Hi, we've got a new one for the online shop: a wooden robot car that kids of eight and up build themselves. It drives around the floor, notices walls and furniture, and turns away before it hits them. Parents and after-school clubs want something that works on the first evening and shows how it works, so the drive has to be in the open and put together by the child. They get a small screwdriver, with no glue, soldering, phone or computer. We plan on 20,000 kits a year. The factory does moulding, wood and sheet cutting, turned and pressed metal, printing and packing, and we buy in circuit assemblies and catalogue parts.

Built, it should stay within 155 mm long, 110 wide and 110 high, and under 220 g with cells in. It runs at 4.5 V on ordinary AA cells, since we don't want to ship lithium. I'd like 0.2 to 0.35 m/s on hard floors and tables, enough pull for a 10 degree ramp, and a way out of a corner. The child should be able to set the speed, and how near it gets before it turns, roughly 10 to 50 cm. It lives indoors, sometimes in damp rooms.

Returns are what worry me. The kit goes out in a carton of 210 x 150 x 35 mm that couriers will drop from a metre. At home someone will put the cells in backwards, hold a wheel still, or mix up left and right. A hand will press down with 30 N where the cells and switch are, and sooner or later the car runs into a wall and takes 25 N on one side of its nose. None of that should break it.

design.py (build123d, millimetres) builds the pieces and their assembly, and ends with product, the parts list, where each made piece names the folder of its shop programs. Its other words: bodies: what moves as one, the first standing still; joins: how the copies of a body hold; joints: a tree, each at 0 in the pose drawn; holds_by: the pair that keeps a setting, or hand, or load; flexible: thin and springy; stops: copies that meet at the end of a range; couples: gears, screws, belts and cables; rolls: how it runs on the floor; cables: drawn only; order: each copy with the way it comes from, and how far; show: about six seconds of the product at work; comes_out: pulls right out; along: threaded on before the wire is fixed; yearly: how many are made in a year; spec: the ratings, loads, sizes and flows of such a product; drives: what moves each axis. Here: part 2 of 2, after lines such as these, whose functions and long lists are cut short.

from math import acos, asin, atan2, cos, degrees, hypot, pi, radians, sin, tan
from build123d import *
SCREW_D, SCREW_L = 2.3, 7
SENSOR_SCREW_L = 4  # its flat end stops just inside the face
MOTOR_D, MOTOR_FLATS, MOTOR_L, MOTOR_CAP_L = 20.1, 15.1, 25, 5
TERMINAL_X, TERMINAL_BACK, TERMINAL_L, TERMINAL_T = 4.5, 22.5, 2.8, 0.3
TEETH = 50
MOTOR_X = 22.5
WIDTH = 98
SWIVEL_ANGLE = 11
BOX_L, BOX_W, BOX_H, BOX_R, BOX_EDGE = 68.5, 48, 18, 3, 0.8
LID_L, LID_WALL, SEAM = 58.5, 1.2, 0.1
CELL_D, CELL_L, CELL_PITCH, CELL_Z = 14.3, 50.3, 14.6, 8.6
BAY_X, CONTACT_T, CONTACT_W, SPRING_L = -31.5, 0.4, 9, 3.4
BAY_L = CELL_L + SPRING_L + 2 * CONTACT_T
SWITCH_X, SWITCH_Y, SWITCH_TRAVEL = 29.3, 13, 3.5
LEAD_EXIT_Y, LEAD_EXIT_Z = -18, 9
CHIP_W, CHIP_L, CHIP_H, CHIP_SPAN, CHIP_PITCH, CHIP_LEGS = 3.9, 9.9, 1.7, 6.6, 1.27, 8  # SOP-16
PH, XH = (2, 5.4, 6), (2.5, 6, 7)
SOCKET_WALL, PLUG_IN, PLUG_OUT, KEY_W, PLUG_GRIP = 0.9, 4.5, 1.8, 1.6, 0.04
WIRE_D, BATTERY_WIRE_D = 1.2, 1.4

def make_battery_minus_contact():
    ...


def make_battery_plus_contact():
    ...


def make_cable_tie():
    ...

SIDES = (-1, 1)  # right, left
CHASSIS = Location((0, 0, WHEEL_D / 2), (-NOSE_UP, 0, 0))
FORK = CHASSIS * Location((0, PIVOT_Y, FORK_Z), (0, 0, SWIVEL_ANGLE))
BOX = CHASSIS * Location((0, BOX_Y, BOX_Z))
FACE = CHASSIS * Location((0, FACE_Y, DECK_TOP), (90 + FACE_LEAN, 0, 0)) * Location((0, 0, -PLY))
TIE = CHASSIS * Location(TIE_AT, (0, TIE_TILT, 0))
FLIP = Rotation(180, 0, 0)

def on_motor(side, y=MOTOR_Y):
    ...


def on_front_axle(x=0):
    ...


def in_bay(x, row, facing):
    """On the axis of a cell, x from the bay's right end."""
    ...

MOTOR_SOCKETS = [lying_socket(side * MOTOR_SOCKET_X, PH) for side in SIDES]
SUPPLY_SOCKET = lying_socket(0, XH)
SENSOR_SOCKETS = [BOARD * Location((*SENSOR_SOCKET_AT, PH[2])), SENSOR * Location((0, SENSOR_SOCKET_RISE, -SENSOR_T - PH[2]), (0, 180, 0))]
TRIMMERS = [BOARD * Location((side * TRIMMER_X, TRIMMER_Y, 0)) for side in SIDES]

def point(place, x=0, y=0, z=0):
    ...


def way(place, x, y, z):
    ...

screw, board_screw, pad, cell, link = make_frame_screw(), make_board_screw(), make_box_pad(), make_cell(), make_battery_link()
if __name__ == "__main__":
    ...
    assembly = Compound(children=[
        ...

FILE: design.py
        in_bay(0, 0, 1) * link,  # Battery link-1
        in_bay(BAY_L, -1, -1) * link,  # Battery link-2
        in_bay(BAY_L, 1, -1) * make_battery_minus_contact(),  # Battery minus contact-1
        in_bay(0, -1, 1) * make_battery_plus_contact(),  # Battery plus contact-1
        *[in_bay(CONTACT_T + CELL_L, row, -1) * cell for row in SIDES],  # Cell
        in_bay(CONTACT_T + SPRING_L, 0, 1) * cell,  # Cell-3
        TIE * make_cable_tie(),  # Cable tie-1
    ])


# ---- Product

def copies(name, *numbers):
    return [f"{name}-{n}" for n in numbers]


def made(name, material, finish):
    return {name: {"folder": name.lower().replace(" ", "_"), "material": material, "finish": finish}}


def unit(sold_as, *parts):
    return {name: {"bought": sold_as, "material": material, "finish": finish, "grams": grams} for name, material, finish, grams in parts}


def put(names, place=CHASSIS, direction=None, travel=30, **more):
    return {"put": names, **({"from": way(place, *direction), "travel": travel} if direction else {}), **more}


def hinge(name, on, place, axis, **more):
    return {"name": name, "type": "hinge", "on": on, "moves": name, "at": point(place), "axis": way(place, *axis), **more}


UP, DOWN, FORWARD, BACK, LEFT, RIGHT = (0, 0, 1), (0, 0, -1), (0, -1, 0), (0, 1, 0), (1, 0, 0), (-1, 0, 0)
HANDS = (("right", 1, -1), ("left", 2, 1))  # name, number of its copies, side


def drive_steps(hand, n, side):
    outward, inward = (side, 0, 0), (-side, 0, 0)
    return [
        {"group": f"{hand} road wheel", "steps": [put([f"Wheel hub-{n}"]), put([f"Tyre-{n}"], CHASSIS, outward, 12)]},
        # The maker presses the worm wheel on to a stop, from the axle's inner end and gate first, so that no plywood takes the force
        {"group": f"{hand} axle", "steps": [put([f"Axle-{n}"]), put([f"Worm wheel-{n}"], CHASSIS, inward)]},
        {"group": f"{hand} drive", "steps": [
            put([f"Motor can-{n}", f"Motor cap-{n}", f"Motor shaft-{n}", *copies("Motor terminal", 2 * n - 1, 2 * n)]),
            put([f"Cap plate-{n}"], CHASSIS, FORWARD, 10),
            put([f"Shaft plate-{n}"], CHASSIS, BACK, 15),
            put([f"Worm-{n}"], CHASSIS, BACK, 15),
            put([f"Inner side plate-{n}"], CHASSIS, inward, 10),
            put([f"@{hand} axle"], CHASSIS, outward, 35),
            put([f"Outer side plate-{n}"], CHASSIS, outward, 20),
            put([f"Collar-{n}"], CHASSIS, outward, 15),
            put([f"@{hand} road wheel"], CHASSIS, outward, 15),  # it pushes the collar home
            put([f"Collar-{n + 7}"], CHASSIS, inward, 10)]}]


def lead(finishes, d, starts, route, ends):
    """Wires side by side, from the starts to the ends (places that face the wire), by way of a route on the chassis.

    A row of the route is x, y, z and the angle from +x at which the wires lie beside each other."""
    for k, (finish, start, end) in enumerate(zip(finishes, starts, ends)):
        beside = (k - (len(finishes) - 1) / 2) * (d + 0.1)
        spots = [start.position, *(Vector(point(CHASSIS * Location((x, y, z), (0, 0, turn)), beside)) for x, y, z, turn in route), end.position]
        ways = [((b - a).normalized() + (c - b).normalized()).normalized() for a, b, c in zip(spots, spots[1:], spots[2:])]
        yield {"d": d, "finish": finish, "through": [["chassis", list(p), list(w)] for p, w in zip(spots, [way(start, *UP), *ways, way(end, *DOWN)])]}


def ways_of(socket_place, series, count):
    """Where the wires leave the plug that sits in a socket."""
    return [socket_place * Location((((count - 1) / 2 - k) * series[0], 0, PLUG_OUT)) for k in range(count)]


# Every lead passes through the cable tie; the motor leads then drop through the deck's openings.
RIGHT_ROUTE = [(-6.5, -45.5, 33, 0), (-4, -43, 40, 40), (3.5, -46, 45.5, 85), (2.5, -46, 50.5, 90), (-2.5, -44.5, 51, 90), (-8, -44.5, 37.5, 110),
               (-21.5, -48, 27.5, 155), (-22, -47, 13, 185), (-22, -45, 10.5, 185)]
LEFT_ROUTE = [(6, -45, 33.5, 55), (-5.5, -41, 38, 85), (-4.5, -41.5, 47, 85), (-1, -43, 49, 90), (3, -43.5, 47, 95), (5, -43, 37, 95),
              (17, -46, 32.5, 115), (22.5, -45, 25.5, 160), (22, -46.5, 13, 175), (22, -45, 10.5, 180)]
SENSOR_ROUTE = [(10, -73, 44.5, 0), (10, -62, 40, 5), (4, -52.5, 40, 15), (0, -47.5, 46.5, 0), (3, -52, 53.5, 5), (4, -64, 51.5, 0),
                (4, -76, 56, 0), (1.5, -88, 63, 0)]
RED_ROUTE = [(1, -44.5, 32, 0), (3, -38.5, 37, 0), (1, -40.5, 47, 0), (-0.5, -44, 55, 0), (-3, -53.5, 57, 0), (2.5, -57.5, 57.5, 0),
             (9, -52.5, 57, 0), (8.5, -42, 52, 0), (18, -37, 42, 0), (35.5, -41, 40, 0), (40, -34.5, 40, 0)]
BLACK_ROUTE = [(-2, -45, 32, 0), (-4, -39, 36.5, 0), (-0.5, -39.5, 47, 0), (2.5, -41.5, 54.5, 0), (9, -51.5, 55, 0), (15, -51, 52, 0),
               (17.5, -39.5, 46, 0), (24.5, -37.5, 42.5, 0), (36.5, -40, 42, 0), (40, -34, 42, 0)]
TERMINALS = [[on_motor(side) * Location((k * TERMINAL_X, -MOTOR_FLATS / 2 - TERMINAL_L / 2, -TERMINAL_BACK)) * FLIP for k in SIDES] for side in SIDES]
BOX_LEADS = [BOX * Location((BOX_L / 2, LEAD_EXIT_Y, LEAD_EXIT_Z + k * 2), (0, 90, 0)) for k in (0, 1)]
SUPPLY_WAYS = ways_of(SUPPLY_SOCKET, XH, 2)

# Motor rail: 4.5 V from three AA cells through the box's slide switch, which stops the car, on 24 AWG to J1 and its 1.1 A resettable fuse.
#   It gives 1.5 A with both motors held; ribs in the box keep reversed cells off, with a diode behind the fuse as a second guard.
# Logic rail: 5 V, 25 mA for controller and sensor from step-up converter U3, which works down to 0.9 V on the motor rail.
# Right motor: bridge B of U2 (HR8833, 1.5 A a bridge, with dead time and thermal cut-out) on 26 AWG twin lead from J2.
#   It takes 0.5 A at its rating; shunts R1 and R5 limit it to 0.71 A and tell the controller the current.
# Left motor: bridge A and shunts R2 and R6, likewise from J3.
# The program ramps each motor over 0.2 s, coasts 0.2 s before it reverses, and stops both when one takes over 0.5 A for 1 s.
# Sensor: 15 mA from the logic rail, trigger and echo on two controller pins, four-core ribbon from J4.
# The trimmers feed two analogue inputs. There is no brake, encoder or fan.
cables = [
    *lead(["#dcd8ee plastic"] * 2, WIRE_D, ways_of(MOTOR_SOCKETS[0], PH, 2), RIGHT_ROUTE, TERMINALS[0]),
    *lead(["#dcd8ee plastic"] * 2, WIRE_D, ways_of(MOTOR_SOCKETS[1], PH, 2), LEFT_ROUTE, TERMINALS[1]),
    *lead(["white plastic"] * 4, WIRE_D, ways_of(SENSOR_SOCKETS[0], PH, 4)[::-1], SENSOR_ROUTE, ways_of(SENSOR_SOCKETS[1], PH, 4)),
    *lead(["red plastic"], BATTERY_WIRE_D, SUPPLY_WAYS[1:], RED_ROUTE, BOX_LEADS[:1]),
    *lead(["black plastic"], BATTERY_WIRE_D, SUPPLY_WAYS[:1], BLACK_ROUTE, BOX_LEADS[1:]),
]

MOTOR = "toy DC motor size 130 with keyed end cap and knurled shaft, 3 to 6 V, 9000 rpm and 1.2 A stalled at 4.5 V"
BATTERY_BOX = "battery holder with lid and switch 3 x AA, 68.5 x 48 x 18, 4.5 V 2 A, with ribs that keep reversed cells off the plus contacts"
TRIMMER = "trimmer potentiometer 3361P, 10 k"

product = {
    "name": "Wooden obstacle-avoiding robot car",
    "yearly": 20000,
    "pieces": {
        **{k: v for name in ("Deck", "Face plate", "Face brace", "Pivot plate", "Inner side plate", "Outer side plate", "Cap plate", "Shaft plate", "Fork cheek", "Fork plate") for k, v in made(name, "plywood", "basswood plywood").items()},
        **made("Wheel hub", "HDPE", "white plastic"),
        **made("Tyre", "rubber NR", "black rubber"),
        **made("Front wheel", "HDPE", "white plastic"),
        **made("Worm", "PA6", "white plastic"),
        **made("Worm wheel", "acetal (POM)", "white plastic"),  # it doesn't swell into the worm in damp air
        **made("Collar", "HDPE", "#ff8a2a plastic"),
        **made("Axle", "steel C45", "nickel"),
        **made("Front axle", "steel C45", "nickel"),
        **made("Pivot pin", "steel C45", "nickel"),
        **made("Control board", "FR4", "#141c2a plastic"),
        "Front tyre": {"bought": "O-ring 22 x 2.5, NBR, stretched on its wheel", "material": "rubber NBR", "finish": "black rubber", "grams": 0.45},
        "Frame screw": {"bought": "TAPPING 2.3x7", "finish": "nickel"},
        "Sensor screw": {"bought": "flat-ended tapping screw PB 2.3 x 4", "material": "steel", "finish": "nickel", "grams": 0.25,
                         "threads": [{"male": True, "d": SCREW_D, "pitch": -0.8, "from": [0, 0, 0], "to": [0, 0, -SENSOR_SCREW_L]}]},
        "Brace screw": {"bought": "TAPPING 2.3x10", "finish": "nickel"},
        "Board screw": {"bought": "TAPPING 2.3x8", "finish": "nickel"},
        "Cell": {"bought": "CELL AA", "grams": 23},
        **unit(MOTOR, ("Motor can", "steel", "zinc steel", 14.6), ("Motor cap", "nylon", "#b01418 plastic", 1.3),
               ("Motor terminal", "brass", "brass", 0.013), ("Motor shaft", "steel", "steel", 0.9)),
        **unit(BATTERY_BOX, ("Battery case", "ABS", "#26282c plastic", 13), ("Battery lid", "ABS", "#26282c plastic", 5.5), ("Battery switch", "ABS", "black plastic", 0.1),
               ("Battery link", "steel", "nickel", 0.8), ("Battery minus contact", "steel", "nickel", 0.4), ("Battery plus contact", "steel", "nickel", 0.3)),
        **unit("ultrasonic distance sensor module 40 kHz, 3 to 5.5 V, 15 mA", ("Sensor board", "FR4", "#1c4fa0 plastic", 3.2), ("Sensor barrel", "aluminium", "aluminium", 2),
               ("Sensor mesh", "steel", "black paint", 0.1), ("Sensor header", "nylon", "#e6dcc6 plastic", 0.4)),
        **unit("microcontroller CH32V003A4M6, SOP-16, programmed with soft start and stall cut-off", ("Controller chip", "epoxy", "black plastic", 0.12), ("Controller leg", "copper", "tin", 0.002)),
        **unit(TRIMMER, ("Trimmer case", "PBT", "#1268d8 plastic", 0.4), ("Trimmer rotor", "nylon", "#c8c4bc plastic", 0.03)),
        **unit("socket JST PH 2-pin, side entry, SMD, 2 A", ("Motor socket", "nylon", "#e6dcc6 plastic", 0.25), ("Motor socket pin", "brass", "tin", 0.01)),
        **unit("socket 2-pin for JST XH plugs, side entry, SMD, 3 A", ("Supply socket", "nylon", "#e6dcc6 plastic", 0.35), ("Supply socket pin", "brass", "tin", 0.01)),
        **unit("socket JST PH 4-pin, top entry, SMD, 2 A", ("Sensor socket", "nylon", "#e6dcc6 plastic", 0.4)),
        **unit("plug JST PHR-2 with crimp contacts, 2 A", ("Motor plug", "nylon", "white plastic", 0.15)),
        **unit("plug JST XHP-2 with crimp contacts, 3 A", ("Supply plug", "nylon", "white plastic", 0.2)),
        **unit("plug JST PHR-4 with crimp contacts, 2 A", ("Sensor plug", "nylon", "white plastic", 0.3)),
        **unit("self-adhesive hook-and-loop pad 40 x 15, 2.5 closed", ("Box pad", "nylon", "black plastic", 0.5)),
        "Cable tie": {"bought": "cable tie 2.5 x 100, nylon, 80 N", "material": "pa66", "finish": "natural white nylon", "grams": 0.2, "flexible": True},
    },
    "bodies": {
        "chassis": ["Deck-1"],
        **{f"{hand} wheel": [f"Axle-{n}", f"Worm wheel-{n}", f"Wheel hub-{n}", f"Tyre-{n}", *copies("Collar", n, n + 7)] for hand, n, _ in HANDS},
        **{f"{hand} rotor": [f"Motor shaft-{n}", f"Worm-{n}"] for hand, n, _ in HANDS},
        "swivel": [*copies("Fork cheek", 1, 2), *copies("Fork plate", 1, 2), *copies("Frame screw", 7, 8, 9, 10)],
        "front wheel": ["Front axle-1", "Front wheel-1", "Front tyre-1"],
        "lid": ["Battery lid-1"],
        "switch": ["Battery switch-1"],
        "distance trimmer": ["Trimmer rotor-1"],
        "speed trimmer": ["Trimmer rotor-2"],
    },
    "joins": [
        *[[name, f"Axle-{n}", "press"] for n in (1, 2) for name in (f"Worm wheel-{n}", f"Wheel hub-{n}", *copies("Collar", n, n + 7))],
        *[[f"Worm-{n}", f"Motor shaft-{n}", "press"] for n in (1, 2)],
        *[[f"Tyre-{n}", f"Wheel hub-{n}", "press"] for n in (1, 2)],  # stretched on over the rib
        *[[name, "Pivot pin-1", "press"] for name in ("Pivot plate-1", "Deck-1", *copies("Collar", 3, 4, 5))],
        ["Front wheel-1", "Front axle-1", "press"],
        ["Front tyre-1", "Front wheel-1", "press"],  # stretched into the groove
        *[[pad, name, "glue"] for pad in copies("Box pad", 1, 2) for name in ("Deck-1", "Battery case-1")],  # one half sticks to each and they pull apart
        *[[name, "Control board-1", "solder"] for name in ("Controller chip-1", "Supply socket-1", "Sensor socket-1", *copies("Motor socket", 1, 2), *copies("Trimmer case", 1, 2))],
        # The plugs pull out by hand; their locking ribs are drawn as a light grip
        *[[f"Motor plug-{n}", f"Motor socket-{n}", "press"] for n in (1, 2)],
        ["Supply plug-1", "Supply socket-1", "press"],
        ["Sensor plug-1", "Sensor socket-1", "press"],
        ["Sensor plug-2", "Sensor header-1", "press"],
    ],
    "joints": [
        *[hinge(f"{hand} wheel", "chassis", CHASSIS * Location((side * MOTOR_X, 0, 0)), LEFT) for hand, _, side in HANDS],
        *[hinge(f"{hand} rotor", "chassis", on_motor(side), UP) for hand, _, side in HANDS],
        hinge("swivel", "chassis", FORK, UP),
        hinge("front wheel", "swivel", on_front_axle(), UP),
        {"name": "switch", "type": "slide", "on": "chassis", "moves": "switch", "at": point(BOX, SWITCH_X, SWITCH_Y, BOX_H), "axis": way(BOX, *FORWARD),
         "range": [0, SWITCH_TRAVEL], "holds_by": ["Battery switch-1", "Battery case-1"]},
        {"name": "lid", "type": "slide", "on": "chassis", "moves": "lid", "at": point(BOX, 0, 0, BOX_H / 2), "axis": way(BOX, *RIGHT),
         "range": [0, LID_L], "comes_out": True, "holds_by": ["Battery lid-1", "Battery case-1"]},
        *[hinge(name, "chassis", place, UP, range=[-120, 120], holds_by=[f"Trimmer rotor-{n}", f"Trimmer case-{n}"])
          for name, n, place in zip(("distance trimmer", "speed trimmer"), (1, 2), TRIMMERS)],
    ],
    "stops": [{"joint": "switch", "at": at, "between": ["Battery switch-1", "Battery case-1"]} for at in (0, SWITCH_TRAVEL)],
    "couples": [{"follows": f"{hand} rotor", "drive": f"{hand} wheel", "ratio": TEETH, "between": [f"Worm-{n}", f"Worm wheel-{n}"]} for hand, n, _ in HANDS],
    # On 4.5 V a motor runs free at 9000 rpm and gives 0.7 mN m, or 1.1 at the driver's current limit; the worm passes 37 % of it, and locks itself.
    "drives": [{"joint": f"{hand} wheel", "by": [f"Motor can-{n}", f"Motor shaft-{n}"], "rated": 0.013, "peak": 0.02, "speed": 1080, "brake": False} for hand, n, _ in HANDS],
    "rolls": {"along": list(FORWARD), "wheels": [["right wheel", "Tyre-1"], ["left wheel", "Tyre-2"], ["front wheel", "Front tyre-1"]]},
    "cables": cables,
    "order": [
        *[step for hand in HANDS for step in drive_steps(*hand)],
        {"group": "braces", "steps": [
            put(["Pivot plate-1"]),
            put(["Face brace-1"], CHASSIS, RIGHT, 10),
            put(["Face brace-2"], CHASSIS, LEFT, 10)]},
        {"group": "face", "steps": [
            put(["Face plate-1"]),
            put(["Sensor board-1", "Sensor header-1", *copies("Sensor barrel", 1, 2), *copies("Sensor mesh", 1, 2)], FACE, DOWN, 15),
            put(["Sensor screw-1"], FACE, DOWN, 15)]},
        {"group": "fork", "steps": [
            put(["Front wheel-1"]),
            put(["Front tyre-1"], FORK, LEFT, 10),
            put(["Front axle-1"], FORK, LEFT, 20),
            put(["Fork cheek-1"], FORK, RIGHT, 10),
            put(["Fork cheek-2"], FORK, LEFT, 10),
            put(["Fork plate-1"], FORK, DOWN, 20),
            put(["Fork plate-2"], FORK, UP, 10),
            put(copies("Frame screw", 7, 8), FORK, DOWN, 20),
            put(copies("Frame screw", 9, 10), FORK, UP, 10)]},
        {"group": "electronics", "steps": [
            put(["Control board-1"]),
            put(["Controller chip-1", *copies("Controller leg", *range(1, 2 * CHIP_LEGS + 1))], CHASSIS, UP, 10),
            *[put([f"Trimmer case-{n}", f"Trimmer rotor-{n}"], CHASSIS, UP, 10) for n in (1, 2)],
            *[put([f"Motor socket-{n}", *copies("Motor socket pin", 2 * n - 1, 2 * n)], CHASSIS, UP, 10) for n in (1, 2)],
            put(["Supply socket-1", *copies("Supply socket pin", 1, 2)], CHASSIS, UP, 10),
            put(["Sensor socket-1"], CHASSIS, UP, 10)]},
        put(["Deck-1"]),
        *[put([f"@{hand} drive"], CHASSIS, DOWN) for hand, _, _ in HANDS],
        put(copies("Frame screw", 1, 2, 3, 4), CHASSIS, UP, 10),
        put(["@braces"], CHASSIS, UP, 10),
        put(copies("Brace screw", 1, 2), CHASSIS, DOWN, 15),
        put(["Pivot pin-1"], CHASSIS, UP, 55),
        put(["@face"], FACE, (0, 1, 0), 35),
        put(copies("Frame screw", 5, 6), CHASSIS, DOWN, 10),
        put(["Collar-3"], CHASSIS, DOWN, 40),
        put(["Collar-4"], CHASSIS, DOWN, 40),
        put(["@fork"], CHASSIS, DOWN, 40),
        put(["Collar-5"], CHASSIS, DOWN, 15),
        put(["@electronics"], CHASSIS, UP, 65),
        put(copies("Board screw", 1, 2), CHASSIS, UP, 15),
        put(copies("Collar", 6, 7), CHASSIS, DOWN, 8),
        put(copies("Motor plug", 1, 2), CHASSIS, BACK, 8),
        put(["Supply plug-1"], CHASSIS, BACK, 8),
        put(["Sensor plug-1"], CHASSIS, UP, 8),
        put(["Sensor plug-2"], FACE, DOWN, 8),
        put(copies("Box pad", 1, 2), CHASSIS, UP, 10),
        put(["Battery case-1", "Battery switch-1", *copies("Battery link", 1, 2), "Battery minus contact-1", "Battery plus contact-1"], CHASSIS, UP),
        *[put([cell], CHASSIS, UP, 20) for cell in copies("Cell", 1, 2, 3)],
        put(["Battery lid-1"], CHASSIS, RIGHT, 65),
        put(["Cable tie-1"], in_place="tied"),
    ],
    "show": [
        {"move": {"distance trimmer": 60, "switch": SWITCH_TRAVEL}, "seconds": 0.5},
        {"move": {"roll": 250}, "seconds": 2},
        {"move": {"roll": 190, "swivel": 180 - SWIVEL_ANGLE}, "seconds": 1},
        {"move": {"roll": 210, "swivel": 90 - SWIVEL_ANGLE}, "seconds": 1},
        {"move": {"roll": 400, "swivel": -SWIVEL_ANGLE}, "seconds": 1.5},
    ],
    "spec": {
        "size": [140, WIDTH, 100],
        "grams": 190,
        "volts": 4.5,
        "loads": [{"on": "Battery case-1", "newtons": 30, "way": list(DOWN)},  # a hand that works the switch or steadies the car
                  {"on": "Sensor barrel-1", "newtons": 25, "way": list(BACK)}],  # the car meets a wall at full speed
    },
}
